**Hand-over note: gait trainer for a rehabilitation start-up**

I have visited a start-up founded by two physiotherapists. They need their first machines in three clinics soon, and then ten a year. They want a gait trainer for arms and legs. The user stands in a frame, wears a harness and takes short steps on a small treadmill, which can rise and tilt. Two driven hand cranks move the arms. An attendant is always present.

**User and motion**
- Users weigh up to 100 kg and stand about 1.7 m tall. Ceilings are at 2.7 m.
- The walking surface is at least 280 mm wide and 400 mm long. It runs at up to 0.3 m/s, also up the steepest slope.
- It rises at least 80 mm and tilts 8° each way, with the user on it.
- The cranks turn at up to 30 rpm with 4 kg of resting arm on each. Users lean on a handle with 300 N. A falling user may grab one with 700 N, and nothing may break.
- Any step must carry 1,000 N.

**Safety**
- The clinics use sit harnesses to EN 813 with three steel rings. Each anchor point gets a proof load of 2.5 kN.
- The machine must stop when the user hangs in the harness, when someone presses a stop button, or when a limb is caught under the moving platform. One failed contact must not keep the drives live.

**Room and supply**
- At most 850 mm wide, 1,100 mm deep and 2,250 mm high, without the mains cord.
- Under 100 kg, as it goes up stairs in sections.
- A 230 V wall socket, with 800 W for the drives. Dry indoor rooms, sessions of 20 minutes.

**Price and making**
This is a middle-priced product: far below hospital robots, but it must look and feel safe. A general machine shop makes it. There is no money for moulds or welding fixtures, and two fitters assemble it with hand tools.

---

## What 100 kg does to a small platform

The user weighs 981 N. I also take a stumble of 2.5 times that, 2,450 N, at either end of the belt. The belt unit adds about 20 kg.

Up an 8° slope, with a friction of 0.2 under the belt, the pull is 981 × (0.2 cos 8° + sin 8°) = 330 N.

## A frame that climbs stairs

| Choice | Taken | Rejected, and why |
|---|---|---|
| Frame | 30 mm slotted aluminium profile, about 0.92 kg/m | Steel tube 30 × 30 × 2 weighs 1.76 kg/m. Over 25 m that adds 21 kg and breaks the 100 kg limit. It also needs a welding fixture |
| Lift | Scissor with one horizontal actuator | An upright 6 kN actuator is about 200 mm plus its stroke. With 90 mm of stroke and two 46 mm pivots it stands 382 mm tall; the lowered scissor takes 232 |
| Tilt | Flat actuator under the floor, pulling a lever | Upright, 250 mm plus a 46 mm pivot exceeds the 268 mm between platform and ground |
| Rollers | 25 mm, both driven | At 50 mm, two 2.7 N m motors pull 5.4 / 0.026 = 208 N, short of 330 |
| Arms | A motor for each crank | A drive from the belt would have to follow 90 mm of lift and 16° of tilt |

The cage is 660 × 800 × 2,000 mm, with a 180 mm step in front. The platform stands 35 mm right of centre, so that the control box fits beside it; centred, the tilting base plate would strike the box.

The lowered belt lies 607 mm up. Two rises, of 335 and 272 mm, are too high for people who relearn to walk, so there are three: 200 mm to a loose step, 205 to the fixed one and 202 to the belt. The loose step is bought, with rubber feet and rated for 150 kg. It stands in front only for getting on and off, as the depth limit leaves just 110 mm for it.

## Raising the deck 90 mm

The scissor links are 320 mm between pins. A 240 mm centre link pushes their cross shaft up as the actuator draws a carriage rearward. The deck moves from 10 mm below its drawn position to 80 above, for 52 mm of rod.

At the lowest point, 1 mm of rise takes 0.396 mm of rod, so the rod pulls 2.5 times the load: 1,180 × 2.5 = 3.0 kN before friction, against 6 kN rated. A stumble gives 6.7 kN.

The cross shaft is 20 mm thick. The slanting centre link turns 6.7 kN at the rod into 7.0 on this shaft. If the outer links take all of it, it sees 7,000 / 2 × 155.5 / 785 = 690 MPa. Hence 42CrMo4 at 38 HRC, which yields near 1,000.

## Tilting about an axis under the base plate

The lever's pin lies 143 mm below the axis, so 6 kN gives 858 N m. A user over the rear roller, with the deck up and tilted, asks 981 × 0.32 = 314 N m. A stumble with the belt unit comes to about 800, so close that the actuator's maker must confirm its holding load. At 5 mm/s the platform turns at 2°/s.

The gap under the base plate closes from 93 to 39 mm at the rear. A pressure-sensitive edge runs under the rim, except close to the axis.

## Pulling the belt

Two 24 V worm gearmotors at 220 rpm give 2 × 2.7 / 0.0135 = 400 N at 0.31 m/s. Level walking takes about half of that, which helps over 20 minutes. Their 13:1 worms don't lock, so the rear one has a brake: 0.5 × 13 / 0.0135 = 480 N at the belt. Both are ordered suppressed, as their brushes spark.

The rollers are crowned by 0.5 mm. A take-up roller with two jack screws tightens and steers the belt. The deck is 18 mm plywood with a phenolic face.

Left bare, the front roller's ends and the belt's edges would be open to fingers. Caps close the roller's ends, and a cover reaches 8 mm over each edge of the belt, which leaves 304 mm to walk on.

## Cranks that carry a leaning user

The crank radius is 70 mm. A 4 kg arm asks 2.7 N m, and each motor gives 5 at 30 rpm. Leaning with 300 N puts 300 × 0.07 = 21 N m on the worm, whose slip clutch is set to 27 N m (24.3 if the setting is 10% low). A radius of 80 mm would ask 24, and the clutch might slip.

The grip lies 130.5 mm beyond the far bearing, and the bearings are 40 mm apart. A 700 N grab across the shaft loads the near one with 700 × 130.5 / 40 = 2.28 kN. In the worst slanting direction, with the hand at the grip's end, 70 + 62 = 132 mm from the shaft's axis, it is 700 × √(130.5² + 132²) / 40 = 3.25 kN, against 3.75 static. That is why the bearings are 6202. Only 27 mm apart, the near one would see 4.58 kN.

The same grab bends the shaft at the near bearing with 340 MPa, about what C45 bears. Hence 42CrMo4.

Each crank turns before a window in its arm plate. Sheet covers close it above and below the motor's carrier, so that no finger gets behind the crank.

## Harness anchors in a 30 mm rail

Each of the three lanyards has a tear-web absorber that limits its load to 2 kN over 200 mm of tearing; 1 kN would barely brake a 981 N user on one lanyard. The anchor rails are the heavy section in 6061-T6. I estimate 190 MPa in a rail at 2 kN, so the proof load gives 238 against a yield of 240. That is no margin on an estimate: the anchor rails need a taller section before they are tested. A cord from the front lanyard trips a stop switch at 50 N.

## Making ten a year

| Pieces | Material | Process |
|---|---|---|
| Posts, rails | 6063-T6; anchor rails 6061-T6 | sawn, drilled |
| Base plate, tray, arm plates | 6061-T6 | laser cut, then drilled and tapped |
| Floor plate, panel, stop plate, crank covers, box, lid | 5052-H32 | laser cut; box and lid folded |
| Pivot blocks, shoes, carriage, links, stands, pitch lever, arm carriers, handles | 6061-T6 | milled |
| Drive bed, deck ledges, side plates, belt covers | 6061-T6 | sawn bar, drilled; side plates and belt covers milled |
| Rollers, clevis pins, head shafts | C45 | turned |
| Cross shaft, crank shafts, crank pins, carriage pins | 42CrMo4 | turned; cross shaft hardened and ground |
| Crank discs, bars | stainless 304 | laser cut, drilled; bars broached |
| Deck, its face | plywood, phenolic laminate | routed |
| Rear guard, front caps | PA12 | powder printed |

No piece needs a mould. Flat pieces stay flat, with threads and dowel holes made after cutting, and dowels place the rails and pivots.

Bought: actuators, gearmotors, guides, bearings, bushes, couplings, belt, brackets, supply, switches, lanyards, harness and loose step.

## Wiring and stopping

An 800 W supply gives 24 V at 33 A; every drive at its limit takes 32.7. Two relays in series feed all drives. The stop button, cord switch and safety edges each break two chains, and either chain cuts the power.

Arm cables lie in the profile's outer slots. Cables to the platform hang in loops.

The controller's program, which sets the speeds and switches off a stalled drive, isn't part of this design and must be written before release.

## Putting it together and keeping it running

1. Build the lower cage on the bench with the pitch actuator beneath it, then add floor and stands.
2. Pin on the base plate, then the scissor.
3. Build the belt unit on the bench and pin it to the scissor.
4. Add the upper cage, step, arm units, electrics and harness.

Two fitters need only hand tools, as all is screwed, pinned, clipped, glued or lightly pressed together.

The belt is tracked from below, with a socket through two 14 mm holes in the tray.

## Check against the brief

| Target | Verdict |
|---|---|
| 850 × 1,100 × 2,250 mm | Met: 761 over the arm motors, 990 over the feet, 2,015 over the front eye bolt. The loose step, while set down, goes beyond 1,100, which the start-up must still be asked to allow |
| Under 100 kg | To be weighed: 80 kg budgeted, up to 89 summed, and the loose step and the changes I still ask for come on top. The sections for the stairs, and their weights, are still to be laid down |
| Ceiling 2.7 m | Met: a 1.7 m user reaches about 2.4 m |
| Surface 280 × 400 mm | Met: 304 between the belt covers, 450 between roller axes |
| 0.3 m/s up the slope | To be tested: the motors give 400 N against 330, but the friction under the belt and the rollers' grip on it are assumed |
| Rise 80 mm, tilt 8° | Met: 90 mm, 8° each way; user and belt unit take 3.0 of 6 kN before friction, and the user 314 of 858 N m |
| 30 rpm with 4 kg | Met by calculation: 2.7 N m of 5 |
| 300 N lean | To be tested: 21 N m, and the clutch slips at 24.3 at the least |
| 700 N grab | To be tested: the bearing has 13% to spare with the hand at the grip's end, but the crank pin's collar lifts at one edge, so the bending of its M8 neck must be worked out first, and the pin thickened if it yields |
| Step 1,000 N; anchors 2.5 kN | To be tested, the anchors with stronger rails |
| Stops, one failed contact | Partly missed: two chains are provided, but the edges guard only the gap under the base plate, not the scissor above it, and the cord senses only the front lanyard. Edges must also run under the tray's rim, with its screw heads sunk, a bellows that unhooks for tracking the belt must close off the links, and each side lanyard needs such a switch. Still to be worked out are a wider tray, as a sunk M5 head needs 5.6 mm to the tray's edge and has 5, the folds of the bellows, and room in the short side lanyards for the slack bight that a cord bridges. The model that follows has none of this, nor the opening rail that I ask for below, and all hold up its release |
| 230 V, 800 W | Met, with almost nothing spare: 32.7 A × 24 V = 785 W with every drive at its limit |
| 20-minute sessions | Motor temperature to be tested |
| Middle price | Not costed: bought parts and shop hours must be priced before release |

Weak spots that stay open:
- A stumble at the lowest deck puts 6.7 kN on a 6 kN lift actuator. Its maker must confirm the static holding load, or a stronger but slower one must go in, as the supply has no current to spare.
- Getting on is awkward: the user ducks under a rail 1.36 m above the lowered belt, and without the loose step the first rise is 405 mm. The attendant must set that step down and help. It needs a front anchor rail that opens, whose hinge and latch are still to be worked out and must pass the 2.5 kN proof load too.
- The belt is 35 mm off the harness's centre and suits only short steps. The physiotherapists must say whether users can walk so; if not, the control box must move and the platform be centred.
- The grip, 8 × 20 mm, is slimmer than a hand likes, and needs a sleeve that still leaves room for the fingers.

design.py (build123d, millimetres) builds the pieces and their assembly, and ends with product, the parts list, where each made piece names the folder of its shop programs. Its other words: bodies: what moves as one, the first standing still; joins: how the copies of a body hold; joints: a tree, each at 0 in the pose drawn; loops: pins that close a linkage; couples: gears, screws, belts and cables; cables: drawn only; order: each copy with the way it comes from, and how far; show: about six seconds of the product at work; carries: the load of its use; yearly: how many are made in a year; spec: the ratings, loads, sizes and flows of such a product; drives: what moves each axis; tools: tool points with their payload. Part 1 of 4:

FILE: design.py
"""Upper and lower limb gait trainer: a treadmill on a rocking scissor lift, with two arm cranks and a harness, in a cage of slotted profile."""

import functools
import math

from build123d import *


X, Y, Z = Vector(1, 0, 0), Vector(0, 1, 0), Vector(0, 0, 1)
SIDES = (-1, 1)
STANDING = (Align.CENTER, Align.CENTER, Align.MIN)
HANGING = (Align.CENTER, Align.CENTER, Align.MAX)

# Holes and fits
CLEARANCE = {3: 3.4, 4: 4.5, 5: 5.5, 6: 6.6, 8: 9}
PITCH = {3: 0.5, 4: 0.7, 5: 0.8, 6: 1, 8: 1.25, 10: 1.5}
COUNTERSINK = {5: 11.2, 6: 13.4}  # ISO 10642 heads
FINE_PITCH = 1  # M8x1 of the inductive switches
THREAD_L, LEVER_THREAD_L = 12, 15  # of blind holes
LEAD_IN = 0.5
EDGE_BREAK = 0.3  # on the cut edges of plates
DRILL_POINT, HSS_POINT = 140, 118
RUN_FIT = 0.04  # on the diameter, off the shaft
SIDE_PLAY = 0.2
RING_PRESS = 0.01  # of the bearing ring that turns under its load; the other is a push fit
BUSH_PRESS = 0.04  # twice the tolerance of a reamed seat
THICK_WASHERS = {6: (6.4, 17, 3), 8: (8.4, 21, 4)}  # DIN 7349
BLOCK_DOWEL, RAIL_DOWEL = (6, 16), (4, 12)  # ISO 2338, pressed into reamed holes

# Slotted profile, 30 series with slot 8
PROFILE = 30
HALF = PROFILE / 2
PROFILE_R = 2
SLOT_W, SLOT_LIP, SLOT_INNER_W, SLOT_WALL, SLOT_DEPTH, SLOT_FLOOR_W = 8.2, 2.2, 16.5, 3, 9, 8.9
CORE_D, VOID_D, VOID_PITCH = 6.8, 4.2, 23.2
BRACKET, BRACKET_W, BRACKET_T, BRACKET_RIB, BRACKET_HOLE = 35, 28, 4, 3, 20
NIB, NIBS_AT = (6, 7.9, 1.5), (7, 31)  # they key a bracket in the slots
END_CAP_T = 2
CORE_THREAD, KEY_HOLE = 25, 6  # M8 in a profile's end, and the hole through which a key reaches a screw in it
DOWEL_HOLE, DOWEL_DEPTH = 6.2, 13.5  # in a post, for the tip of a bracket's screw

# Cage; a rail's height is that of its top face
CAGE_W, CAGE_D, CAGE_H = 660, 800, 2000
FOOT_H = 50
LOW_RAIL_Z, MID_RAIL_Z, KNEE_RAIL_Z, REAR_RAIL_Z = 200, 1100, 497, 700
FLOOR_Z = LOW_RAIL_Z - PROFILE
TOP_SIDE_Z = CAGE_H - PROFILE
INNER_X, POST_X = CAGE_W / 2 - PROFILE, CAGE_W / 2 - HALF
REAR_Y = CAGE_D - PROFILE
STEP_Z, STEP_D, TREAD_Y = 405, 180, -110  # a loose step of 200 stands in front for getting on and off
UPRIGHT_X, UPRIGHT_TOP = -168, 1190
PANEL_RAIL_Y = 195
ARM_UPRIGHT_Y, ARM_LOW_Z, ARM_HIGH_Z = 365, 1420, 1685
PLATE_SCREW_YS = (100, 295)  # through the arm rails into the arm plate's edges
EYE_YS, EYE_HOLE = (280, 430), 8.1

# Floor plate and pitch axis
PLATFORM_X = 35
FLOOR_T = 5
FLOOR_TOP = FLOOR_Z + FLOOR_T
PITCH_Y, PITCH_RANGE = 360, 8
STAND_X, STAND_L, STAND_FOOT, STAND_PITCH, STAND_WAIST = 170, 144, 12, 120, 60
BEARER_YS = (PITCH_Y - STAND_PITCH / 2, PITCH_Y + STAND_PITCH / 2, 600)
FLOOR_SCREWS = [(side * 270, y) for y in (HALF, BEARER_YS[2], CAGE_D - HALF) for side in SIDES]
LEVER_WINDOW = (74, 96)
FLOOR_WINDOWS = [((65, 160), (410, 220)), ((65, 495), (410, 90)), ((95, 690), (250, 120))]  # middle and size

# Pivots: 12 mm pins in bronze bushes
PIN_D, BUSH_D, PIN_HEAD_D, PIN_HEAD_T, PIN_TAIL = 12, 14, 16, 2.5, 2
CLIP_GROOVE_D, CLIP_GROOVE_W = 9, 1.15  # DIN 6799 size 9
LUG_T, LUG_R, LUG_FOOT, PIN_H = 8, 12, 4, 46
LUG_LEAD, LUG_LEAD_ANGLE = 1.5, 30  # on each flank of a lug's nose, to lead a fork over it
FORK_W, FORK_DEPTH = LUG_T + 2 * SIDE_PLAY, 28
BLOCK_L, BLOCK_W, BLOCK_T, BLOCK_HOLES = 80, 36, 10, (24, 64)
BLOCK_DOWELS = [(side * BLOCK_HOLES[0] / 2, side * 14) for side in SIDES]  # the first places the block by a reamed hole, the second clocks it by a slot
DOWEL_SLOT_W, DOWEL_SLOT_TRAVEL = BLOCK_DOWEL[0] + 0.05, 1  # the slot points at the hole, and so takes up the dowels' distance

# Guides: 15 mm profile rail with blocks of the EGH15CA pattern
RAIL_W, RAIL_H, RAIL_PITCH, RAIL_END, RAIL_BORE = 15, 12.5, 60, 20, 5.3
GUIDE_W, GUIDE_L, GUIDE_BODY, GUIDE_H, GUIDE_GAP, GUIDE_HOLES, GUIDE_THREAD = 34, 57, 40, 24, 4.5, 26, 6
RAIL_LENGTHS = {"Base rail": 280, "Tray rail": 160}
RAIL_DOWEL_END, RAIL_DOWEL_PROUD = 10, 3.5  # a rail is pushed against two dowels, which the guide block passes over
SHOE_L, SHOE_T = 52, 6
SHOE_LIP = 3  # it bears on the guide block's datum side
SHOE_PIN_H = PIN_H - GUIDE_H

# Base plate and scissor; x is counted from the platform's middle
BASE_TOP, BASE_T, BASE_W = 280, 12, 380
BASE_FRONT, BASE_SHOULDER, BASE_STEP, BASE_REAR = 80, 610, 680, 745
BASE_STEP_XS = (-70, -50)
PITCH_Z = BASE_TOP - BASE_T - PIN_H
LINK, LINK_L, LINK_ANGLE = 25, 320, 28
INNER_LINK_X, OUTER_LINK_X = 128, 155.5
FIXED_Y = 530
SPAN, RISE = LINK_L * math.cos(math.radians(LINK_ANGLE)), LINK_L * math.sin(math.radians(LINK_ANGLE))
SLIDER_Y, LOW_PIN_Z = FIXED_Y - SPAN, BASE_TOP + PIN_H
CROSS_Y, CROSS_Z, HIGH_PIN_Z = FIXED_Y - SPAN / 2, LOW_PIN_Z + RISE / 2, LOW_PIN_Z + RISE
CROSS_D, SPACER_D, SPACER_WALL = 20, 16, 1.5
CROSS_JOURNAL_D, CROSS_FILLET, CROSS_EDGE, CROSS_BUSH_D, CROSS_GROOVE = 16, 1, 0.3, 18, (12, 1.35)  # DIN 6799 size 12
PUSH_L, PUSH_EYE_R = 240, 16
CARRIAGE_Y = CROSS_Y - math.sqrt(PUSH_L**2 - (RISE / 2) ** 2)
FLANGE_T = 1  # of the flanged bushes
BASE_RAILS = [(-INNER_LINK_X, 180), (0, 100), (INNER_LINK_X, 180)]  # x and front end
TANDEM, ROD_X, OUTER_LUG_X, CARRIAGE_EDGE = 60, 30, 47, 54
ACTUATOR_PIN_Y = 690
DECK_DOWN, DECK_UP = 10, 80

# Pitch drive: an actuator under the floor plate, between a pivot block on the bed and a forked lever on the base plate
BED_T, BED_W, BED_L, BED_FRONT, BED_SCREW_X = 15, 110, 280, 405, 46
BED_TOP = FLOOR_Z - PROFILE
BED_Z = BED_TOP - BED_T
PITCH_PIN_Z = BED_Z - PIN_H
PITCH_ACTUATOR_L, PITCH_STROKE = 275, 50  # from pin to pin at half stroke; its limit switches open at 10 degrees of pitch
PITCH_PIN_Y = PITCH_Y + PITCH_ACTUATOR_L
LEVER_L, LEVER_W, LEVER_EAR, LEVER_R, LEVER_GAP, LEVER_FORK = BASE_TOP - BASE_T - PITCH_PIN_Z, 100, 19, 14, 25.5, 20  # the fork's round end lies about a point so far above the pin
LEVER_T = LEVER_GAP + 2 * LEVER_EAR
LEVER_HOLES = (LEVER_GAP + LEVER_EAR, 80)
EDGE_W, EDGE_H, EDGE_BEND, EDGE_FREE = 12, 18, 20, 70  # safety edges under the base plate's rim; they end so far from the pitch axis, where the gap hardly closes

# Bearings: bore, outside, width, outside of the inner ring
BEARINGS = {"6902": (15, 28, 7, 19.2), "6202": (15, 35, 11, 21.4), "6800": (10, 19, 5, 12.9)}

# Belt unit
TRAY_W, TRAY_L, TRAY_T, TRAY_FRONT = 400, 500, 10, 140
TRAY_Y, TRAY_Z = TRAY_FRONT + TRAY_L / 2, HIGH_PIN_Z + PIN_H
TRAY_RAIL_Y = 190
SIDE_T, SIDE_H, SIDE_Z = 10, 100, TRAY_Z + TRAY_T
SIDE_X = TRAY_W / 2 - SIDE_T  # inner face
SIDE_SCREW_YS = (-225, -115, 45, 115, 225)
SPARE_HOLE_YS, SPARE_HOLE_D, SPARE_HOLE_H = (-150, -50, 50, 150), 4, 88
ROLLER_D, ROLLER_PITCH, ROLLER_H, ROLLER_GAP, ROLLER_NECK = 25, 450, 70, 4, 18
ROLLER_Z = SIDE_Z + ROLLER_H
CROWN, CROWN_FLAT = 0.5, 160  # the rollers taper by so much from a plain middle, which keeps the belt centred
ROLLER_LIP_D, STUB_D, STUB_FLAT = 26, 10, 4  # a roller's stub and a motor's shaft are alike, with a flat so far from the axis
COUPLING_D, COUPLING_L, COUPLING_HUB, COUPLING_CORE, COUPLING_GAP = 25, 30, 10, 11, 1  # a jaw coupling takes up the roller's bending; the gap lies at each of its ends
CLAMP_SCREW_AT, CLAMP_SLIT = (-2.5, 8.5, COUPLING_HUB / 2), 1  # in a coupling's hub, under the screw's head
SHAFT_FIT = 0.02
BELT_W, BELT_T = 320, 2
BELT_BOSS_R, BELT_BOSS_ANGLES, BELT_BOSS_L = 40, (15, -45, -105), 51
BELT_BOSSES = [(BELT_BOSS_R * math.cos(math.radians(a)), BELT_BOSS_R * math.sin(math.radians(a))) for a in BELT_BOSS_ANGLES]
MOTOR_BORE_D, MOTOR_BORE_DEPTH = 11.5, 4
MOTOR_SPIGOT = (8, 2.5)  # on the two lower bosses, which place the motor; the upper one is screwed through from outside, as the deck covers its place
SPIGOT_SLOT_W, SPIGOT_SLOT_TRAVEL = MOTOR_SPIGOT[0] + 0.04, 0.6  # one spigot stands in a reamed hole, the other in a slot that points at it
DECK_L, DECK_T, DECK_W, STRIP_T = 416, 18, 378, 2  # it ends 4.5 from each roller
FACE_T, FACE_HOLE = 1, 12  # the deck's phenolic face, on which the oiled belt slides with a friction of 0.2 or less
DECK_SCREW_IN = 3
GUARD_R, GUARD_TOP, GUARD_LIP, GUARD_TONGUE = 24, 19, 7, 56  # about the rear roller's axis
GUARD_BELT_GAP, GUARD_ROLLER_GAP, GUARD_EDGE_GAP = 4, 2, 8  # none lets a finger in
GUARD_SCREW, GUARD_PILOT, GUARD_HOLE, GUARD_SCREW_YS = (3.5, 20), (2.5, 14), 4, (180, 196)  # wood screws into the deck
BELT_COVER_L, BELT_COVER_LIP, BELT_COVER_SCREW_YS = ROLLER_PITCH - 2 * GUARD_TONGUE - 2, (16, 3), (-120, 0, 120)  # between the tongues of front and rear; width and thickness of the lip over the belt's edge
LEDGE_W, LEDGE_H = 20, 10
LEDGE_X, LEDGE_TOP = SIDE_X - LEDGE_W / 2, ROLLER_H + ROLLER_D / 2 - FACE_T - DECK_T - STRIP_T
LEDGE_SCREW_YS, DECK_SCREW_YS = (-190, -60, 60, 190), (-158, -85, 85, 158)
TAKE_UP_Y, TAKE_UP_L, TAKE_UP_WALL, AXLE_D = -175, 336, 4, 12  # a jack screw at each end tightens and steers the belt
TAKE_UP_DROP = 37  # as set, it stretches the belt 0.25%
TAKE_UP_DROPS, JACK_L = (24, 52), 40  # least and most: from 5 mm of slack to 1.4% of stretch
AXLE_SLOT_W, AXLE_SLOT_DEPTH = 10.4, 6
AXLE_GROOVE = (8, 1.05)  # DIN 6799 size 8, outside each bearing

# Arm units; a depth is counted inward from the plate's outer face
ARM_T, ARM_IN_SLOT = 8, 8
ARM_RIM, ARM_SKIM = 10, 0.4  # the rim is skimmed, so that rolled plate of any thickness enters the slots
ARM_X = POST_X + ARM_T / 2
CRANK_Y, CRANK_Z, CRANK_R = 165, (ARM_LOW_Z + ARM_HIGH_Z - PROFILE) / 2, 70
CRANK_ANGLES, HANDLE_ANGLE = {-1: -10, 1: 30}, 20  # ahead of straight down
WINDOW_D, DISC_D, DISC_T, DISC_BORE, DISC_AT = 200, 180, 6, 46, 9
CRANK_COVER, CRANK_COVER_T, CRANK_COVER_AT, CRANK_COVER_HOLES = (220, 83), 2, 70.5, (204, 67)  # over the window, above and below the carrier
CARRIER_L, CARRIER_W, CARRIER_T, CARRIER_HOLES = 236, 56, 6, (216, 28)
BOSS_D, BOSS_H, BOSS_LIP, BOSS_LIP_D, ARM_MOTOR_HOLES = 42, 20, 2, 27, 44
MOTOR_PAD, PAD_COUNTERBORE = 29, 8  # on the carrier's back: it holds the outer bearing and carries the motor
ARM_MOTOR_AT = -CARRIER_T - MOTOR_PAD
BEARING_GAP, BEARING_SPACER = 29, (30, 34.9)  # between the crank's two bearings; bore and outside of the ring there
INDEX_R, INDEX_GAP, DIMPLE = 55, 1, (10, 1)  # the index switch senses a dimple in the disc's back
COLLAR_D = 25
BAR_SQUARE_PLAY, MOTOR_SQUARE_PLAY = 0.06, 0.1  # off the shaft, in the broached bar and in the bought motor
BAR_SQUARE, BAR_THREAD_L = (14, 19), 18  # across flats and corners
MOTOR_SQUARE, MOTOR_SQUARE_L = (10, 13), 18
BAR_W, BAR_T, BAR_AT, BAR_HUB_D = 16, 10, 22, 32
SPACER_OD, CRANK_HOLE = 16, 8.2
CRANK_HEXAGON, CRANK_NECK_R, CRANK_HOLE_MOUTH = (16, 18), 0.6, 9.6  # the pin's collar across flats and corners, the fillet under it
HANDLE_AT, HANDLE_L, HANDLE_W, HANDLE_BASE, GRIP_L, GRIP_T, HANDLE_LEG = 50, 165, 24, 14, 124, 8, 12
FINGER_ROOM = 35
HANDLE_H, HANDLE_END = HANDLE_BASE + FINGER_ROOM + GRIP_T, HANDLE_L / 2 - 3
HANDLE_SCREWS = [(side * (HANDLE_END - HANDLE_LEG / 2), 0) for side in SIDES]
GRIP_EDGE = 2  # the chamfer along the loop
KNEE_R = 6  # inside the loop's knees
HANDLE_SCREW, HANDLE_THREAD_L = (5, 25), 14  # diameter and length, and the thread in each leg
HUB_D, HUB_PROUD, HUB_L, HUB_BORE, DOME, DOME_R = 22, 12, 20, 12, (8, 2), 1.5
HUB_AT = HANDLE_AT - HUB_PROUD
CLIP_SLOT_W, CLIP_SLOT_H = 17, 4.4  # between its round ends; pin and clip turn under the base's roof, away from the fingers
CRANK_PIN_D, CRANK_PIN_GROOVE = 10, (8, 1.05)  # DIN 6799 size 8

# Harness
WAIST_Y, WAIST_Z, WAIST = 330, 1575, (165, 120)
WEBBING_W, WEBBING_T, STRAP_W, STRAP_T = 40, 3, 45, 2
THIGH_R, THIGH_Z = 82, 1420
RING_R, RING_WIRE, EYE_R, EYE_WIRE, EYE_AT = 18, 8, 11.5, 7, 15
HOOK_WIRE, HOOK_R, HOOK_LOOP, HOOK_L, HOOK_NOSE, HOOK_HEEL = 8, 8.5, 51, 84, 9, 35
TAIL_END_Z, SIDE_TAIL_L, SIDE_TAIL_ANGLE = 1345, 215, 21  # the lanyards' adjusting tails; a side one hangs so far out from its strap
ABSORBER, ABSORBER_AT = (36, 12), 100  # a fold of tear webbing in each lanyard: length and thickness, and its height over the lower hook; it holds an eye's load to 2 kN
BIGHT_R, BIGHT_AT, CORD_TAB_AT, CORD_TAB_R = 10, 58, 82, 4  # below the front lanyard's upper hook: a slack bight, and under it the tab for the pull cord

# Electrics
PANEL_W, PANEL_T = 46, 3
PANEL_X = (UPRIGHT_X - HALF - INNER_X) / 2
PANEL_L = PANEL_RAIL_Y + HALF
TOGGLE_YS = (48, 76)
KNOB_AT, START_AT = (-11, 108), (12, 108)  # across and along the panel
STOP_Y, STOP_PLATE_W, STOP_HOLE = 260, 50, 22.3  # the stop button stands free on a plate across the two left rails
CORD_SWITCH, CORD_SWITCH_HOLES, CORD_SWITCH_FOOT = (46, 30, 24), 64, 4  # behind the front anchor rail
SUPPLY, SUPPLY_AT, SUPPLY_HOLES = (215, 115, 50), (-168, 708), (150, 50)
EARTH_AT, FLOOR_GROMMET_AT, MAINS_PLUG_AT = (-285, 640), (-200, 480), (-335, 600)
BOX, BOX_AT, BOX_T, BOX_BEND_R = (130, 260, 61), (-231, 195), 1.5, 1.5
LID_GAP, LID_SKIRT, SEAL_WASHER = 3, 12, (3.2, 7, 0.5)
VENT, VENT_PITCH, VENT_ROWS = (24, 3), 30, [(-1, 56), (1, 56), (-1, 18)]  # left or right wall, and height: behind the lid's skirt, and behind the low side rail
SADDLE_AT, SADDLE_HOLES, SADDLE_FOOT = (-223, 440), 104, 3
GROMMET_HOLE, GROMMET_BORE, GROMMET_LIP, GROMMET_H = 25, 20, 27.4, 39
GROMMETS = [(-34, 1), (0, 1), (34, 1), (0, -1)]  # x, and rear or front wall
BOARD, BOARD_H, LID_POST_H = (110, 240, 1.6), 8, 50
BOARD_HOLES = [(x, y) for x in (-50, 50) for y in (-115, -42, 42, 115)]
PLUG_PITCH, SIGNAL_PITCH, SUPPLY_PITCH = 5.08, 2.5, 7.2  # Phoenix MSTB, JST XH and EH, and XT60
PLUGS = {  # on the board
    "supply": (-30, 109), "front belt": (-40, 40), "rear belt": (-40, 20), "lift": (-40, 3), "pitch": (-40, -30), "brake": (-40, -55), "left arm": (-40, -70), "right arm": (-40, -88),
    "edges": (-45, 98), "belt Hall": (48, 80), "lift Hall": (48, 66), "pitch Hall": (48, 52), "left Hall": (48, -10), "right Hall": (48, -24), "left index": (48, -72), "right index": (48, -88),
    "cord": (-36, -106), "stop": (-21, -106), "start": (-9, -106), "lift toggle": (2, -106), "pitch toggle": (15, -106), "speed": (28, -106),
}


def stroke(rise):
    """How far the lift carriage moves to the rear when the deck rises so much."""
    half = (RISE + rise) / 2
    return FIXED_Y - math.sqrt((LINK_L / 2) ** 2 - half**2) - math.sqrt(PUSH_L**2 - half**2) - CARRIAGE_Y


def grid(dx, dy):
    return [(i * dx / 2, j * dy / 2) for i in SIDES for j in SIDES]


def rail_holes(name):
    return list(range(RAIL_END, RAIL_LENGTHS[name], RAIL_PITCH))


def rail_dowels(name):
    return [((RAIL_W + RAIL_DOWEL[0]) / 2, y) for y in (RAIL_DOWEL_END, RAIL_LENGTHS[name] - RAIL_DOWEL_END)]


def at(origin, z=Z, x=None):
    """A place, by its origin and the ways in which its z and x point."""
    z = Vector(z).normalized()
    return Location(Plane(Vector(origin), x_dir=x if x is not None else Y if abs(z.X) > 0.9 else X - z * z.X, z_dir=z))


# Features that many pieces share. Holes go down the z of each place.


def turned(*corners):
    """The half section of a round piece, from (diameter, z) corners."""
    return Face(Wire.make_polygon([(d / 2, 0, z) for d, z in corners]))


def drilled(d, depth, angle=DRILL_POINT):
    """A blind hole, with the drill's point."""
    point = d / 2 / math.tan(math.radians(angle / 2))
    add(Solid.revolve(turned((0, 0), (d, 0), (d, -depth), (0, -depth - point)), 360, Axis.Z), mode=Mode.SUBTRACT)


def tapped(d, depth):
    """A blind thread, drilled three pitches deeper."""
    Hole(d / 2, depth)
    drilled(round(d - PITCH[d], 1), depth + 3 * PITCH[d])


def seat(d, depth):
    """A reamed or bored hole with its lead-in."""
    add(Solid.revolve(turned((0, 0), (d + 2 * LEAD_IN, 0), (d, -LEAD_IN), (d, -depth), (0, -depth)), 360, Axis.Z), mode=Mode.SUBTRACT)


def countersunk(d):
    CounterSinkHole(CLEARANCE[d] / 2, COUNTERSINK[d] / 2, None, 90)


def gable(half, foot, radius, height):
    """An outline that stands on y = 0, rises upright by foot, and runs up to a round nose about (0, height)."""
    reach = math.hypot(half, height - foot)
    touch = math.atan2(foot - height, half) + math.acos(radius / reach)
    nose = (radius * math.cos(touch), height + radius * math.sin(touch))
    with BuildSketch() as outline:
        with BuildLine():
            Polyline((-nose[0], nose[1]), (-half, foot), (-half, 0), (half, 0), (half, foot), nose)
            ThreePointArc(nose, (0, height + radius), (-nose[0], nose[1]))
        make_face()
    return outline.sketch


def lug(x, half, plate, height, bore, lead_in=True):
    """A pivot lug across x, on a plate of that thickness."""
    extrude(Plane.YZ.offset(x) * gable(half, plate + LUG_FOOT, LUG_R, height), LUG_T / 2, both=True)
    top, down = height + LUG_R, LUG_LEAD / math.tan(math.radians(LUG_LEAD_ANGLE))
    with BuildSketch(Plane.XZ) as leads:
        for side in SIDES:
            flank = x + side * LUG_T / 2
            Polygon(*[(flank + side * LUG_LEAD, top - 2 * down), (flank + side * LUG_LEAD, top), (flank - side * LUG_LEAD, top)][::side], align=None)
    extrude(leads.sketch, half, both=True, mode=Mode.SUBTRACT)
    with Locations(at((x + LUG_T / 2, 0, height), X)):
        Hole(bore / 2, LUG_T)
        if lead_in:
            seat(bore, LUG_T)


def clip_end(z, way, d=PIN_D - RUN_FIT, groove=(CLIP_GROOVE_D, CLIP_GROOVE_W)):
    """Corners of a pin's end, from the clip's groove at z out to the axis."""
    end = z + way * (groove[1] + PIN_TAIL)
    return [(d, z), (groove[0], z), (groove[0], z + way * groove[1]), (d, z + way * groove[1]), (d, end - way * LEAD_IN), (d - 2 * LEAD_IN, end), (0, end)]


# ---------------------------------------------------------------- Cage

LENGTHS = {
    "Post": CAGE_H - FOOT_H,
    "Cross rail": 2 * INNER_X,
    "Front anchor rail": 2 * INNER_X,
    "Side rail": REAR_Y - PROFILE,
    "Side anchor rail": REAR_Y - PROFILE,
    "Bearer": CAGE_W,
    "Front upright": UPRIGHT_TOP - FLOOR_Z,
    "Rear upright": MID_RAIL_Z - REAR_RAIL_Z,
    "Knee rail": INNER_X - UPRIGHT_X - HALF,
    "Short rail": INNER_X + UPRIGHT_X - HALF,
    "Arm upright": ARM_HIGH_Z + BRACKET - MID_RAIL_Z,
    "Arm rail": ARM_UPRIGHT_Y - PROFILE,
    "Step side": STEP_D - PROFILE,
    "Step front": CAGE_W,
    "Step leg": STEP_Z - PROFILE - FOOT_H,
}
POST_DOWELS = [LOW_RAIL_Z + BRACKET_HOLE, TOP_SIDE_Z - PROFILE - BRACKET_HOLE, TOP_SIDE_Z - BRACKET_HOLE]  # where platform and harness hang, so that no friction carries them
CROSS_HOLES = {  # diameter, depth, face and height
    "Post": [*[(DOWEL_HOLE, DOWEL_DEPTH, Y, z - FOOT_H) for z in POST_DOWELS[:2]], (DOWEL_HOLE, PROFILE, X, POST_DOWELS[2] - FOOT_H), (KEY_HOLE, PROFILE, Y, TOP_SIDE_Z - HALF - FOOT_H)],
    "Bearer": [(CLEARANCE[6], PROFILE, X, z) for z in (HALF, CAGE_W - HALF)],
    "Arm rail": [(CLEARANCE[4], PROFILE, Y, y - PROFILE) for y in PLATE_SCREW_YS],
    "Front anchor rail": [(EYE_HOLE, PROFILE, Y, INNER_X)],
    "Side anchor rail": [(EYE_HOLE, PROFILE, X, y - PROFILE) for y in EYE_YS],
}
TAPPED_ENDS = {"Post": [(0, -Z)], "Step leg": [(0, -Z)], "Side anchor rail": [(0, -Z), (LENGTHS["Side anchor rail"], Z)]}  # height and way out
OPEN_ENDS = ("Post", "Step front", "Step leg", "Rear upright")  # a sawn end lies bare to the hand, so its edges are broken
ANCHORS = ("Front anchor rail", "Side anchor rail")  # the harness hangs from them: the series' heavy section, which has solid corners


@functools.cache
def profile_section(heavy):
    slot = [(HALF + 1, SLOT_W / 2), (HALF - SLOT_LIP, SLOT_W / 2), (HALF - SLOT_LIP, SLOT_INNER_W / 2), (HALF - SLOT_LIP - SLOT_WALL, SLOT_INNER_W / 2), (HALF - SLOT_DEPTH, SLOT_FLOOR_W / 2)]
    with BuildSketch() as section:
        RectangleRounded(PROFILE, PROFILE, PROFILE_R)
        with PolarLocations(0, 4):
            Polygon(*slot, *[(x, -y) for x, y in reversed(slot)], align=None, mode=Mode.SUBTRACT)
        Circle(CORE_D / 2, mode=Mode.SUBTRACT)
        if not heavy:
            with GridLocations(VOID_PITCH, VOID_PITCH, 2, 2):
                Circle(VOID_D / 2, mode=Mode.SUBTRACT)
    return section.sketch


def make_profile(name):
    with BuildPart() as profile:
        extrude(profile_section(name in ANCHORS), LENGTHS[name])
        for d, depth, face, z in CROSS_HOLES.get(name, []):
            with Locations(at(face * HALF + Z * z, face)):
                drilled(d, depth)
        for z, out in TAPPED_ENDS.get(name, []):
            with Locations(at(Z * z, out)):
                Hole(8 / 2, CORE_THREAD)
    return profile.part


STAND_HOLES = [(PLATFORM_X + side * STAND_X, y) for side in SIDES for y in BEARER_YS[:2]]
SUPPLY_SCREWS = [(SUPPLY_AT[0] + x, SUPPLY_AT[1] + y) for x, y in grid(*SUPPLY_HOLES)]
SADDLE_SCREWS = [(SADDLE_AT[0] + side * SADDLE_HOLES / 2, SADDLE_AT[1]) for side in SIDES]
BOX_SCREWS = [(BOX_AT[0] + x, BOX_AT[1] + y) for x, y in BOARD_HOLES]


def make_floor_plate():
    with BuildPart() as plate:
        with BuildSketch():
            with Locations((0, CAGE_D / 2)):
                RectangleRounded(2 * INNER_X - 2, CAGE_D, 3)
            with Locations((UPRIGHT_X, 0)):  # clears the front upright and its brackets
                RectangleRounded(PROFILE + 2 * BRACKET + 6, 2 * PROFILE + 6, 3, mode=Mode.SUBTRACT)
            with Locations((PLATFORM_X, PITCH_Y)):
                RectangleRounded(*LEVER_WINDOW, 5, mode=Mode.SUBTRACT)
            for middle, size in FLOOR_WINDOWS:
                with Locations(middle):
                    RectangleRounded(*size, 15, mode=Mode.SUBTRACT)
        extrude(amount=FLOOR_T)
        with Locations(*FLOOR_SCREWS, *STAND_HOLES):
            Hole(CLEARANCE[6] / 2)
        with Locations(*SUPPLY_SCREWS):
            Hole(CLEARANCE[4] / 2)
        with Locations(*BOX_SCREWS):
            Hole(3 / 2)
        with Locations(EARTH_AT, *SADDLE_SCREWS):
            Hole(4 / 2)
        with Locations(FLOOR_GROMMET_AT):
            Hole(GROMMET_HOLE / 2)
    return plate.part


# ---------------------------------------------------------------- Pitch axis

STAND_H = PITCH_Z - FLOOR_TOP
STAND_SLOT_Z = STAND_H - LUG_R - 4


def make_pitch_stand():
    with BuildPart() as stand:
        with BuildSketch(Plane.YZ) as side:
            add(gable(STAND_WAIST / 2, STAND_FOOT, LINK / 2, STAND_H))
            Rectangle(STAND_L, STAND_FOOT, align=(Align.CENTER, Align.MIN))
            fillet([v for v in side.vertices() if abs(abs(v.X) - STAND_WAIST / 2) < 0.01 and abs(v.Y - STAND_FOOT) < 0.01], 10)
        extrude(amount=LINK / 2, both=True)
        with Locations(at((LINK / 2, 0, STAND_H), X)):
            seat(PIN_D, LINK)
        with Locations((0, 0, STAND_SLOT_Z)):
            Box(FORK_W, STAND_L, STAND_H, align=STANDING, mode=Mode.SUBTRACT)
        with GridLocations(0, STAND_PITCH, 1, 2):
            Hole(CLEARANCE[6] / 2)
    return stand.part


def make_pitch_lever():
    """It hangs from y = 0. The two ears of its fork are reamed in line for the actuator's pin."""
    with BuildPart() as lever:
        extrude(gable(LEVER_W / 2, 20, LEVER_R, LEVER_L), LEVER_T / 2, both=True)
        with Locations((0, LEVER_L, LEVER_T / 2)):
            seat(PIN_D, LEVER_T)
        with BuildSketch(Plane.YZ):
            with Locations((LEVER_L, 0)):
                SlotCenterToCenter(2 * LEVER_FORK, LEVER_GAP)
        extrude(amount=LEVER_W / 2, both=True, mode=Mode.SUBTRACT)
        with Locations(*[at((x, 0, z), -Y) for z, x in grid(*LEVER_HOLES)]):
            tapped(6, LEVER_THREAD_L)
    return lever.part


def block_holes(blocks):
    return [(x + dx, y + dy) for x, y in blocks for dx, dy in grid(*BLOCK_HOLES)]


def block_dowels(blocks, up):
    """Up is 1 for pivot blocks that stand, and -1 for those that hang."""
    return [(x + dx, y + up * dy) for x, y in blocks for dx, dy in BLOCK_DOWELS]


BED_SCREWS = [(side * BED_SCREW_X, y) for side in SIDES for y in BEARER_YS[1:]]
BED_BLOCKS = [(0, PITCH_PIN_Y)]


def make_drive_bed():
    with BuildPart() as bed:
        with Locations((0, BED_FRONT + BED_L / 2)):
            Box(BED_W, BED_L, BED_T, align=HANGING)
        with Locations(*BED_SCREWS):
            Hole(CLEARANCE[6] / 2)
        with Locations(*block_holes(BED_BLOCKS)):
            Hole(6 / 2)
        with Locations(*block_dowels(BED_BLOCKS, -1)):
            Hole(BLOCK_DOWEL[0] / 2)
    return bed.part


# ---------------------------------------------------------------- Lift

BASE_RAIL_HOLES = [(x, front + y) for x, front in BASE_RAILS for y in rail_holes("Base rail")]
BASE_BLOCKS = [(side * OUTER_LINK_X, FIXED_Y) for side in SIDES] + [(ROD_X, ACTUATOR_PIN_Y)]
HANGERS = [(side * STAND_X, PITCH_Y) for side in SIDES]
BASE_RAIL_DOWELS = [(x + dx, front + y) for x, front in BASE_RAILS for dx, y in rail_dowels("Base rail")]
BASE_BLOCK_DOWELS = block_dowels(BASE_BLOCKS, 1) + block_dowels(HANGERS, -1)
LEVER_SCREWS = [(x, PITCH_Y + y) for x, y in grid(*LEVER_HOLES)]


def make_base_plate():
    half, (first, second) = BASE_W / 2, BASE_STEP_XS
    with BuildPart() as plate:
        with BuildSketch() as outline:
            Polygon((-half, BASE_FRONT), (half, BASE_FRONT), (half, BASE_REAR), (second, BASE_REAR), (second, BASE_STEP), (first, BASE_STEP), (first, BASE_SHOULDER), (-half, BASE_SHOULDER), align=None)
            fillet(outline.vertices(), 6)
        extrude(amount=-BASE_T)
        with Locations(*BASE_RAIL_HOLES):
            Hole(4 / 2)
        with Locations(*block_holes(BASE_BLOCKS + HANGERS)):
            Hole(6 / 2)
        with Locations(*BASE_RAIL_DOWELS):
            Hole(RAIL_DOWEL[0] / 2)
        with Locations(*BASE_BLOCK_DOWELS):
            Hole(BLOCK_DOWEL[0] / 2)
        with Locations(*LEVER_SCREWS):
            countersunk(6)
    return plate.part


DOWEL_SLOT = [Vector(BLOCK_DOWELS[1]) + Vector(BLOCK_DOWELS[1]).normalized() * (side * DOWEL_SLOT_TRAVEL / 2) for side in SIDES]  # the middles of its two ends


def make_pivot_block():
    with BuildPart() as block:
        Box(BLOCK_W, BLOCK_L, BLOCK_T, align=STANDING)
        with GridLocations(*BLOCK_HOLES, 2, 2):
            Hole(CLEARANCE[6] / 2)
        with BuildSketch():
            SlotCenterPoint(BLOCK_DOWELS[1], DOWEL_SLOT[1], DOWEL_SLOT_W)
        extrude(amount=BLOCK_T, mode=Mode.SUBTRACT)
        chamfer(block.edges(Select.LAST).group_by(Axis.Z)[0], LEAD_IN)
        with Locations(at(BLOCK_DOWELS[0], -Z)):
            seat(BLOCK_DOWEL[0], BLOCK_T)
        lug(0, BLOCK_L / 2, BLOCK_T, PIN_H, BUSH_D)
    return block.part


def make_slider_shoe():
    with BuildPart() as shoe:
        Box(GUIDE_W, SHOE_L, SHOE_T, align=STANDING)
        with Locations(((GUIDE_W + SHOE_LIP) / 2, 0, SHOE_T)):
            Box(SHOE_LIP, SHOE_L, SHOE_T + SHOE_LIP, align=HANGING)
        with GridLocations(GUIDE_HOLES, GUIDE_HOLES, 2, 2):
            Hole(CLEARANCE[4] / 2)
        lug(0, SHOE_L / 2, SHOE_T, SHOE_PIN_H, BUSH_D)
    return shoe.part


CARRIAGE_HOLES = [(x, y + shift) for shift in (0, TANDEM) for x, y in grid(GUIDE_HOLES, GUIDE_HOLES)]


def make_lift_carriage():
    """The centre link sits on one lug, and the actuator's rod between the two."""
    with BuildPart() as carriage:
        with Locations((-GUIDE_W / 2, -SHOE_L / 2)):
            Box(GUIDE_W / 2 + CARRIAGE_EDGE, SHOE_L + TANDEM, SHOE_T, align=Align.MIN)
        with Locations(*CARRIAGE_HOLES):
            Hole(CLEARANCE[4] / 2)
        lug(0, SHOE_L / 2, SHOE_T, SHOE_PIN_H, PIN_D, lead_in=False)
        lug(OUTER_LUG_X, SHOE_L / 2, SHOE_T, SHOE_PIN_H, PIN_D)
    return carriage.part


EAR_Z = (LINK + FORK_W) / 4


def fork(x):
    """The slot at a link's end."""
    with BuildSketch(Plane.XZ) as slot:
        with Locations((x, 0)):
            SlotOverall(2 * FORK_DEPTH, FORK_W)
    extrude(slot.sketch, LINK, both=True, mode=Mode.SUBTRACT)


def make_scissor_link():
    with BuildPart() as link:
        with BuildSketch():
            with Locations((LINK_L / 2, 0)):
                SlotCenterToCenter(LINK_L, LINK)
        extrude(amount=LINK / 2, both=True)
        with Locations((0, 0, LINK / 2), (LINK_L, 0, LINK / 2)):
            seat(PIN_D, LINK)
        with Locations((LINK_L / 2, 0, LINK / 2)):
            seat(CROSS_BUSH_D, LINK)
        fork(0)
        fork(LINK_L)
        with Locations(at((LINK_L, -LINK / 2, EAR_Z), -Y)):  # set screw on the head shaft
            Hole(4 / 2, LINK / 2)
    return link.part


def make_centre_link():
    with BuildPart() as link:
        with BuildSketch() as outline:
            with Locations((PUSH_L / 2, 0)):
                SlotCenterToCenter(PUSH_L, LINK)
            with Locations((PUSH_L, 0)):
                Circle(PUSH_EYE_R)
            fillet([v for v in outline.vertices() if PUSH_L / 2 < v.X < PUSH_L], 15)
        extrude(amount=LINK / 2, both=True)
        with Locations((0, 0, LINK / 2)):
            seat(BUSH_D, LINK)
        with Locations((PUSH_L, 0, LINK / 2)):
            seat(CROSS_D, LINK)
        fork(0)
        with Locations(at((PUSH_L, PUSH_EYE_R, 0), Y)):
            Hole(5 / 2, PUSH_EYE_R)
    return link.part


GRIPS = {"Clevis pin": LINK + SIDE_PLAY, "Carriage pin": LINK / 2 + OUTER_LUG_X + LUG_T / 2 + SIDE_PLAY}
HEAD_GRIPS = {"Front head shaft": 2 * OUTER_LINK_X + LINK + SIDE_PLAY, "Rear head shaft": 2 * INNER_LINK_X + LINK + SIDE_PLAY}
CROSS_BODY = INNER_LINK_X - LINK / 2 - FLANGE_T - SIDE_PLAY / 2
CROSS_GRIP = OUTER_LINK_X + LINK / 2 + FLANGE_T + SIDE_PLAY / 2
PIN_HEAD = [(0, -PIN_HEAD_T), (PIN_HEAD_D - 2 * LEAD_IN, -PIN_HEAD_T), (PIN_HEAD_D, LEAD_IN - PIN_HEAD_T), (PIN_HEAD_D, 0), (PIN_D - RUN_FIT, 0)]
CROSS_JOURNAL = CROSS_JOURNAL_D - RUN_FIT
CROSS_HALF = [(CROSS_D, CROSS_BODY - CROSS_EDGE), (CROSS_D - 2 * CROSS_EDGE, CROSS_BODY), (CROSS_JOURNAL, CROSS_BODY), *clip_end(CROSS_GRIP, 1, CROSS_JOURNAL, CROSS_GROOVE)]
SPACER_L = 2 * OUTER_LINK_X - LINK - 2 * SIDE_PLAY


def make_pin(name):
    """The head bears on z = 0."""
    with BuildPart() as pin:
        revolve(turned(*PIN_HEAD, *clip_end(GRIPS[name], 1)), Axis.Z)
    return pin.part


def make_head_shaft(name):
    """Ground to a running fit, and grooved for a clip at each end."""
    with BuildPart() as shaft:
        revolve(turned(*reversed(clip_end(-HEAD_GRIPS[name] / 2, -1)), *clip_end(HEAD_GRIPS[name] / 2, 1)), Axis.Z)
    return shaft.part


def make_cross_shaft():
    """Quenched and tempered to 38 HRC and ground, as the whole lift force bends it."""
    with BuildPart() as shaft:
        revolve(turned(*[(d, -z) for d, z in reversed(CROSS_HALF)], *CROSS_HALF), Axis.Z)
        journals = [e for e in shaft.edges().filter_by(GeomType.CIRCLE) if abs(e.radius - CROSS_JOURNAL / 2) < 0.01]
        fillet([e for e in journals if abs(e.arc_center.Z) < CROSS_BODY + 0.01], CROSS_FILLET)
    return shaft.part


def make_spacer_tube():
    with BuildPart() as tube:
        Cylinder(SPACER_D / 2, SPACER_L)
        Hole(SPACER_D / 2 - SPACER_WALL)
    return tube.part


# ---------------------------------------------------------------- Belt unit; y is counted from the tray's middle

TRAY_SIDE_HOLES = [(side * (SIDE_X + SIDE_T / 2), -side * y) for side in SIDES for y in SIDE_SCREW_YS]
TRAY_RAIL_HOLES = [(side * OUTER_LINK_X, TRAY_RAIL_Y - TRAY_Y + y) for side in SIDES for y in rail_holes("Tray rail")]
TRAY_BLOCKS = [(side * INNER_LINK_X, FIXED_Y - TRAY_Y) for side in SIDES]
TRAY_RAIL_DOWELS = [(side * OUTER_LINK_X + x, TRAY_RAIL_Y - TRAY_Y + y) for side in SIDES for x, y in rail_dowels("Tray rail")]
JACK_HOLES, JACK_HOLE_D = [(side * LEDGE_X, TAKE_UP_Y) for side in SIDES], 14  # a socket reaches the jack screws through these


def make_tray():
    with BuildPart() as tray:
        Box(TRAY_W, TRAY_L, TRAY_T, align=STANDING)
        with Locations(*TRAY_SIDE_HOLES):
            Hole(CLEARANCE[5] / 2)
        with Locations(*TRAY_RAIL_HOLES):
            Hole(4 / 2)
        with Locations(*block_holes(TRAY_BLOCKS)):
            Hole(6 / 2)
        with Locations(*TRAY_RAIL_DOWELS):
            Hole(RAIL_DOWEL[0] / 2)
        with Locations(*block_dowels(TRAY_BLOCKS, -1)):
            Hole(BLOCK_DOWEL[0] / 2)
        with Locations(*JACK_HOLES):
            Hole(JACK_HOLE_D / 2)
    return tray.part


SIDE_SEATS = [(side * ROLLER_PITCH / 2, ROLLER_H) for side in SIDES]
SIDE_MOTOR_HOLES = [(x - ROLLER_PITCH / 2, y + ROLLER_H) for x, y in BELT_BOSSES]
SPIGOT_SLOT = [Vector(SIDE_MOTOR_HOLES[2]) + (Vector(SIDE_MOTOR_HOLES[2]) - Vector(SIDE_MOTOR_HOLES[1])).normalized() * (side * SPIGOT_SLOT_TRAVEL / 2) for side in SIDES]  # the middles of its two ends
SIDE_LEDGE_HOLES = [(x, LEDGE_TOP - LEDGE_H / 2) for x in LEDGE_SCREW_YS]
AXLE_SLOTS = [[(side * TAKE_UP_Y, ROLLER_H - drop) for drop in TAKE_UP_DROPS] for side in SIDES]  # one at each end, so that left and right plate are alike
SIDE_SPARE_HOLES = [(x, SPARE_HOLE_H) for x in SPARE_HOLE_YS]

def make_side_plate():
    """Its inner face is z = 0 and its lower edge y = 0; the motor stands at the -x end."""
    _, outside, width, _ = BEARINGS["6902"]
    with BuildPart() as plate:
        Box(TRAY_L, SIDE_H, SIDE_T, align=(Align.CENTER, Align.MIN, Align.MAX))
        with Locations(*SIDE_SEATS):
            seat(outside, width)
            Hole(ROLLER_LIP_D / 2)
        with Locations(SIDE_MOTOR_HOLES[0]):
            Hole(6 / 2)
        with Locations(SIDE_MOTOR_HOLES[1]):
            Hole(MOTOR_SPIGOT[0] / 2)
        with BuildSketch():
            SlotCenterPoint(SIDE_MOTOR_HOLES[2], SPIGOT_SLOT[1], SPIGOT_SLOT_W)
        extrude(amount=-SIDE_T, mode=Mode.SUBTRACT)
        with Locations(*SIDE_MOTOR_HOLES[1:]):
            Hole(MOTOR_BORE_D / 2, MOTOR_BORE_DEPTH)
        with Locations(*SIDE_LEDGE_HOLES):
            Hole(CLEARANCE[5] / 2)
        with Locations(*SIDE_SPARE_HOLES):
            Hole(SPARE_HOLE_D / 2)
        with BuildSketch():
            for upper, lower in AXLE_SLOTS:
                SlotCenterPoint((Vector(upper) + Vector(lower)) / 2, upper, AXLE_SLOT_W)
        extrude(amount=-AXLE_SLOT_DEPTH, mode=Mode.SUBTRACT)
        with Locations(*[at((x, 0, -SIDE_T / 2), -Y) for x in SIDE_SCREW_YS]):
            tapped(5, THREAD_L)
    return plate.part


ROLLER_END, ROLLER_JOURNAL_D = SIDE_X + BEARINGS["6902"][2], BEARINGS["6902"][0] + RING_PRESS
ROLLER_HALF = [(ROLLER_D, CROWN_FLAT / 2), (ROLLER_D - CROWN, SIDE_X - ROLLER_GAP - LEAD_IN), (ROLLER_D - CROWN - 2 * LEAD_IN, SIDE_X - ROLLER_GAP), (ROLLER_NECK, SIDE_X - ROLLER_GAP), (ROLLER_NECK, SIDE_X),
               (ROLLER_JOURNAL_D, SIDE_X), (ROLLER_JOURNAL_D, ROLLER_END - LEAD_IN), (ROLLER_JOURNAL_D - 2 * LEAD_IN, ROLLER_END), (0, ROLLER_END)]
STUB_END, STUB_FLAT_FROM = ROLLER_END + COUPLING_GAP + COUPLING_HUB, ROLLER_END + COUPLING_GAP / 2
ROLLER_DRIVEN_HALF = [*ROLLER_HALF[:-1], (STUB_D - SHAFT_FIT, ROLLER_END), (STUB_D - SHAFT_FIT, STUB_END - LEAD_IN), (STUB_D - SHAFT_FIT - 2 * LEAD_IN, STUB_END), (0, STUB_END)]


def make_roller():
    """Smooth from bearing to bearing. The coupling sits on the stub at the +z end, whose flat faces +x."""
    with BuildPart() as roller:
        revolve(turned(*[(d, -z) for d, z in reversed(ROLLER_HALF)], *ROLLER_DRIVEN_HALF), Axis.Z)
        with Locations((STUB_FLAT, 0, STUB_FLAT_FROM)):
            Box(STUB_D, STUB_D, 2 * COUPLING_HUB, align=(Align.MIN, Align.CENTER, Align.MIN), mode=Mode.SUBTRACT)
    return roller.part


def make_take_up_roller():
    _, outside, width, _ = BEARINGS["6800"]
    with BuildPart() as roller:
        Cylinder(ROLLER_D / 2, TAKE_UP_L)
        Hole(ROLLER_D / 2 - TAKE_UP_WALL)
        with Locations(*[at(Z * (side * TAKE_UP_L / 2), Z * side) for side in SIDES]):
            seat(outside - RING_PRESS, width)
    return roller.part


AXLE_SHOULDER, AXLE_END = TAKE_UP_L / 2 - BEARINGS["6800"][2], SIDE_X + AXLE_SLOT_DEPTH - SIDE_PLAY
AXLE_HALF = [(AXLE_D, AXLE_SHOULDER), (BEARINGS["6800"][0], AXLE_SHOULDER), (BEARINGS["6800"][0], AXLE_END - LEAD_IN), (BEARINGS["6800"][0] - 2 * LEAD_IN, AXLE_END), (0, AXLE_END)]
AXLE_CLIP = TAKE_UP_L / 2 + SIDE_PLAY / 2


def make_take_up_axle():
    """Each inner ring lies between a shoulder and a clip, so that the roller can't walk off its bearings."""
    with BuildPart() as axle:
        revolve(turned(*[(d, -z) for d, z in reversed(AXLE_HALF)], *AXLE_HALF), Axis.Z)
        with BuildSketch(*[Plane((0, 0, side * AXLE_CLIP), z_dir=Z * side) for side in SIDES]):
            Circle(AXLE_D / 2)
            Circle(AXLE_GROOVE[0] / 2, mode=Mode.SUBTRACT)
        extrude(amount=AXLE_GROOVE[1], mode=Mode.SUBTRACT)
        with Locations(*[at((0, 0, side * LEDGE_X), X) for side in SIDES]):
            Hole(5 / 2)
    return axle.part


def make_deck_ledge():
    with BuildPart() as ledge:
        Box(LEDGE_W, DECK_L, LEDGE_H, align=HANGING)
        with Locations(*[(DECK_SCREW_IN, y) for y in DECK_SCREW_YS]):
            Hole(5 / 2)
        with Locations(*[at((-LEDGE_W / 2, y, -LEDGE_H / 2), -X) for y in LEDGE_SCREW_YS]):
            tapped(5, THREAD_L)
    return ledge.part


def make_deck_strip():
    with BuildPart() as strip:
        Box(LEDGE_W - 2, DECK_L, STRIP_T, align=STANDING)
        with Locations(*[(DECK_SCREW_IN, y) for y in DECK_SCREW_YS]):
            Hole(CLEARANCE[5] / 2)
    return strip.part


DECK_HOLES = [(side * (LEDGE_X - DECK_SCREW_IN), y) for side in SIDES for y in DECK_SCREW_YS]
DECK_NOSE, FACE_NOSE = 2, 0.5  # where the belt runs on and off
FACE_L = DECK_L - 2 * DECK_NOSE
GUARD_X = BELT_W / 2 + GUARD_EDGE_GAP
CAP_W, CAP_X = DECK_W / 2 - GUARD_X, (GUARD_X + DECK_W / 2) / 2
GUARD_HOLES = [(side * CAP_X, y) for side in SIDES for y in GUARD_SCREW_YS]
DECK_GUARD_HOLES = GUARD_HOLES + [(x, -y) for x, y in GUARD_HOLES] + [(side * CAP_X, y) for side in SIDES for y in BELT_COVER_SCREW_YS]  # of rear guard, front caps and belt covers


def deck_board(length, thickness, nose):
    """A board that hangs from z = 0, with its two noses."""
    with BuildPart() as board:
        Box(DECK_W, length, thickness, align=HANGING)
        chamfer(board.edges().filter_by(Axis.X).group_by(Axis.Z)[-1], nose)
    return board.part


def make_deck():
    with BuildPart() as deck:
        add(deck_board(DECK_L, DECK_T, DECK_NOSE))
        with Locations(*DECK_HOLES):
            countersunk(5)
        with Locations(*DECK_GUARD_HOLES):
            Hole(GUARD_PILOT[0] / 2, GUARD_PILOT[1])
    return deck.part


def make_deck_face():
    with BuildPart() as face:
        add(deck_board(FACE_L, FACE_T, FACE_NOSE))
        with Locations(*DECK_HOLES):
            Hole(FACE_HOLE / 2)
        with Locations(*DECK_GUARD_HOLES):
            Hole(GUARD_HOLE / 2)
    return face.part


def cap_outline():
    """About a roller's axis, with the deck toward -x. The tongue lies on the deck, and the lower jaw bears on the ledge's end."""
    deck_end, deck_top, bore = (DECK_L - ROLLER_PITCH) / 2, ROLLER_D / 2, ROLLER_D / 2 + GUARD_ROLLER_GAP
    with BuildSketch() as outline:
        Circle(GUARD_R)
        Polygon((0, -GUARD_R), (0, GUARD_TOP), (6 - GUARD_TONGUE, GUARD_TOP), (-GUARD_TONGUE, deck_top + 1.5), (-GUARD_TONGUE, -GUARD_R), align=None)
        with Locations((0, GUARD_TOP)):
            Rectangle(2 * GUARD_R, GUARD_R, align=(Align.CENTER, Align.MIN), mode=Mode.SUBTRACT)
        Circle(bore, mode=Mode.SUBTRACT)
        Polygon((0, -bore), (0, bore), (deck_end, bore), (deck_end, deck_top), (-GUARD_TONGUE, deck_top), (-GUARD_TONGUE, -GUARD_R), (deck_end, -GUARD_R), (deck_end, -bore), align=None, mode=Mode.SUBTRACT)
    return outline.sketch


def make_front_cap():
    """It covers a bare end of the front roller, and is drawn like the rear guard's caps; it is turned round when fitted."""
    with BuildPart() as cap:
        extrude(Plane.YZ * cap_outline(), CAP_W / 2, both=True)
        with Locations(*[(0, y - ROLLER_PITCH / 2, GUARD_TOP) for y in GUARD_SCREW_YS]):
            CounterSinkHole(GUARD_HOLE / 2, GUARD_SCREW[0], GUARD_TOP - ROLLER_D / 2, 90)
    return cap.part


def make_belt_cover():
    """Its foot stands on the deck at z = 0, and its lip reaches over the belt's edge, toward -x."""
    height = GUARD_TOP - ROLLER_D / 2
    with BuildPart() as cover:
        Box(CAP_W, BELT_COVER_L, height, align=STANDING)
        with Locations((-CAP_W / 2, 0, height)):
            Box(BELT_COVER_LIP[0], BELT_COVER_L, BELT_COVER_LIP[1], align=(Align.MAX, Align.CENTER, Align.MAX))
        chamfer(cover.edges().filter_by(Axis.X).group_by(Axis.Z)[-1], 2)
        with Locations(*[(0, y, height) for y in BELT_COVER_SCREW_YS]):
            CounterSinkHole(GUARD_HOLE / 2, GUARD_SCREW[0], height, 90)
    return cover.part


def make_rear_guard():
    """About the rear roller's axis: a cap over each bare end, and a nip bar that follows the belt between them."""
    deck_top = ROLLER_D / 2
    with BuildPart() as guard:
        extrude(Plane.YZ.offset(CAP_X) * cap_outline(), CAP_W / 2, both=True)
        mirror(about=Plane.YZ)
        with BuildSketch(Plane.YZ):
            Circle(GUARD_R)
            Circle(ROLLER_D / 2 + BELT_T + GUARD_BELT_GAP, mode=Mode.SUBTRACT)
            with Locations((0, GUARD_LIP)):
                Rectangle(2 * GUARD_R, 2 * GUARD_R, align=(Align.MIN, Align.MAX), mode=Mode.INTERSECT)
        extrude(amount=GUARD_X, both=True)
        with Locations(*[(x, y - ROLLER_PITCH / 2, GUARD_TOP) for x, y in GUARD_HOLES]):
            CounterSinkHole(GUARD_HOLE / 2, GUARD_SCREW[0], GUARD_TOP - deck_top, 90)
    return guard.part


# ---------------------------------------------------------------- Arm units; z is the depth, about the crank's axis

ARM_PLATE = (LENGTHS["Arm rail"] + 2 * ARM_IN_SLOT, ARM_HIGH_Z - PROFILE - ARM_LOW_Z + 2 * SLOT_DEPTH)
ARM_PLATE_AT = ((PROFILE + ARM_UPRIGHT_Y) / 2 - CRANK_Y, 0)
CRANK_COVER_SCREWS = [(x, end * CRANK_COVER_AT + y) for end in SIDES for x, y in grid(*CRANK_COVER_HOLES)]
ARM_PLATE_THREADS = [((y - CRANK_Y, side * ARM_PLATE[1] / 2, ARM_T / 2), Y * side) for y in PLATE_SCREW_YS for side in SIDES]  # mouth and way out


def make_arm_plate():
    """It sits in the slots of four profiles, and is screwed to the floors of the two rails' slots."""
    with BuildPart() as plate:
        with BuildSketch():
            with Locations(ARM_PLATE_AT):
                Rectangle(*ARM_PLATE)
            Circle(WINDOW_D / 2, mode=Mode.SUBTRACT)
        extrude(amount=ARM_T)
        with BuildSketch():
            with Locations(ARM_PLATE_AT):
                Rectangle(*ARM_PLATE)
                Rectangle(*[size - 2 * ARM_RIM for size in ARM_PLATE], mode=Mode.SUBTRACT)
        extrude(amount=ARM_SKIM, mode=Mode.SUBTRACT)
        with GridLocations(*CARRIER_HOLES, 2, 2):
            Hole(5 / 2)
        with Locations(*CRANK_COVER_SCREWS):
            Hole(4 / 2)
        with Locations(*[at(spot, out) for spot, out in ARM_PLATE_THREADS]):
            tapped(4, THREAD_L)
    return plate.part


def make_crank_cover():
    """Two of them and the carrier close the arm plate's window from outside."""
    with BuildPart() as cover:
        with BuildSketch():
            RectangleRounded(*CRANK_COVER, 4)
        extrude(amount=CRANK_COVER_T)
        with GridLocations(*CRANK_COVER_HOLES, 2, 2):
            Hole(CLEARANCE[4] / 2)
    return cover.part


def make_arm_carrier():
    with BuildPart() as carrier:
        with BuildSketch():
            RectangleRounded(CARRIER_L, CARRIER_W, 6)
        extrude(amount=-CARRIER_T)
        with BuildSketch():
            RectangleRounded(CARRIER_W, CARRIER_W, 6)
        extrude(amount=ARM_MOTOR_AT)
        Cylinder(BOSS_D / 2, BOSS_H, align=STANDING)
        with Locations(at((0, 0, ARM_MOTOR_AT), -Z)):
            seat(BEARINGS["6202"][1], BOSS_H - BOSS_LIP - ARM_MOTOR_AT)
        Hole(BOSS_LIP_D / 2)
        with GridLocations(*CARRIER_HOLES, 2, 2):
            Hole(CLEARANCE[5] / 2)
        with GridLocations(ARM_MOTOR_HOLES, ARM_MOTOR_HOLES, 2, 2):
            CounterBoreHole(CLEARANCE[4] / 2, PAD_COUNTERBORE / 2, MOTOR_PAD)
        with Locations((-INDEX_R, 0)):  # index switch
            Hole(8 / 2)
    return carrier.part


JOURNAL_D, JOURNAL_END = BEARINGS["6202"][0], BOSS_H - BOSS_LIP
ARM_BEARING_AT = JOURNAL_END - 2 * BEARINGS["6202"][2] - BEARING_GAP
ARM_GROOVE = (14.3, 1.1)  # DIN 471 for a shaft of 15
JOURNAL_FROM, BAR_SQUARE_END = ARM_BEARING_AT - 2.5, BAR_AT + BAR_T - 0.3  # the washer clamps the bar, not the square
ARM_SHAFT_FROM = JOURNAL_FROM - MOTOR_SQUARE_L
JOURNAL = [(0, ARM_SHAFT_FROM), (MOTOR_SQUARE[1] - 2, ARM_SHAFT_FROM), (MOTOR_SQUARE[1], ARM_SHAFT_FROM + 1), (MOTOR_SQUARE[1], JOURNAL_FROM), (JOURNAL_D - 2 * LEAD_IN, JOURNAL_FROM), (JOURNAL_D, JOURNAL_FROM + LEAD_IN),
           (JOURNAL_D, ARM_BEARING_AT - ARM_GROOVE[1]), (ARM_GROOVE[0], ARM_BEARING_AT - ARM_GROOVE[1]), (ARM_GROOVE[0], ARM_BEARING_AT), (JOURNAL_D, ARM_BEARING_AT), (JOURNAL_D, JOURNAL_END),
           (JOURNAL_D + 4, JOURNAL_END), (JOURNAL_D + 4, JOURNAL_END + LEAD_IN), (COLLAR_D, JOURNAL_END + LEAD_IN)]
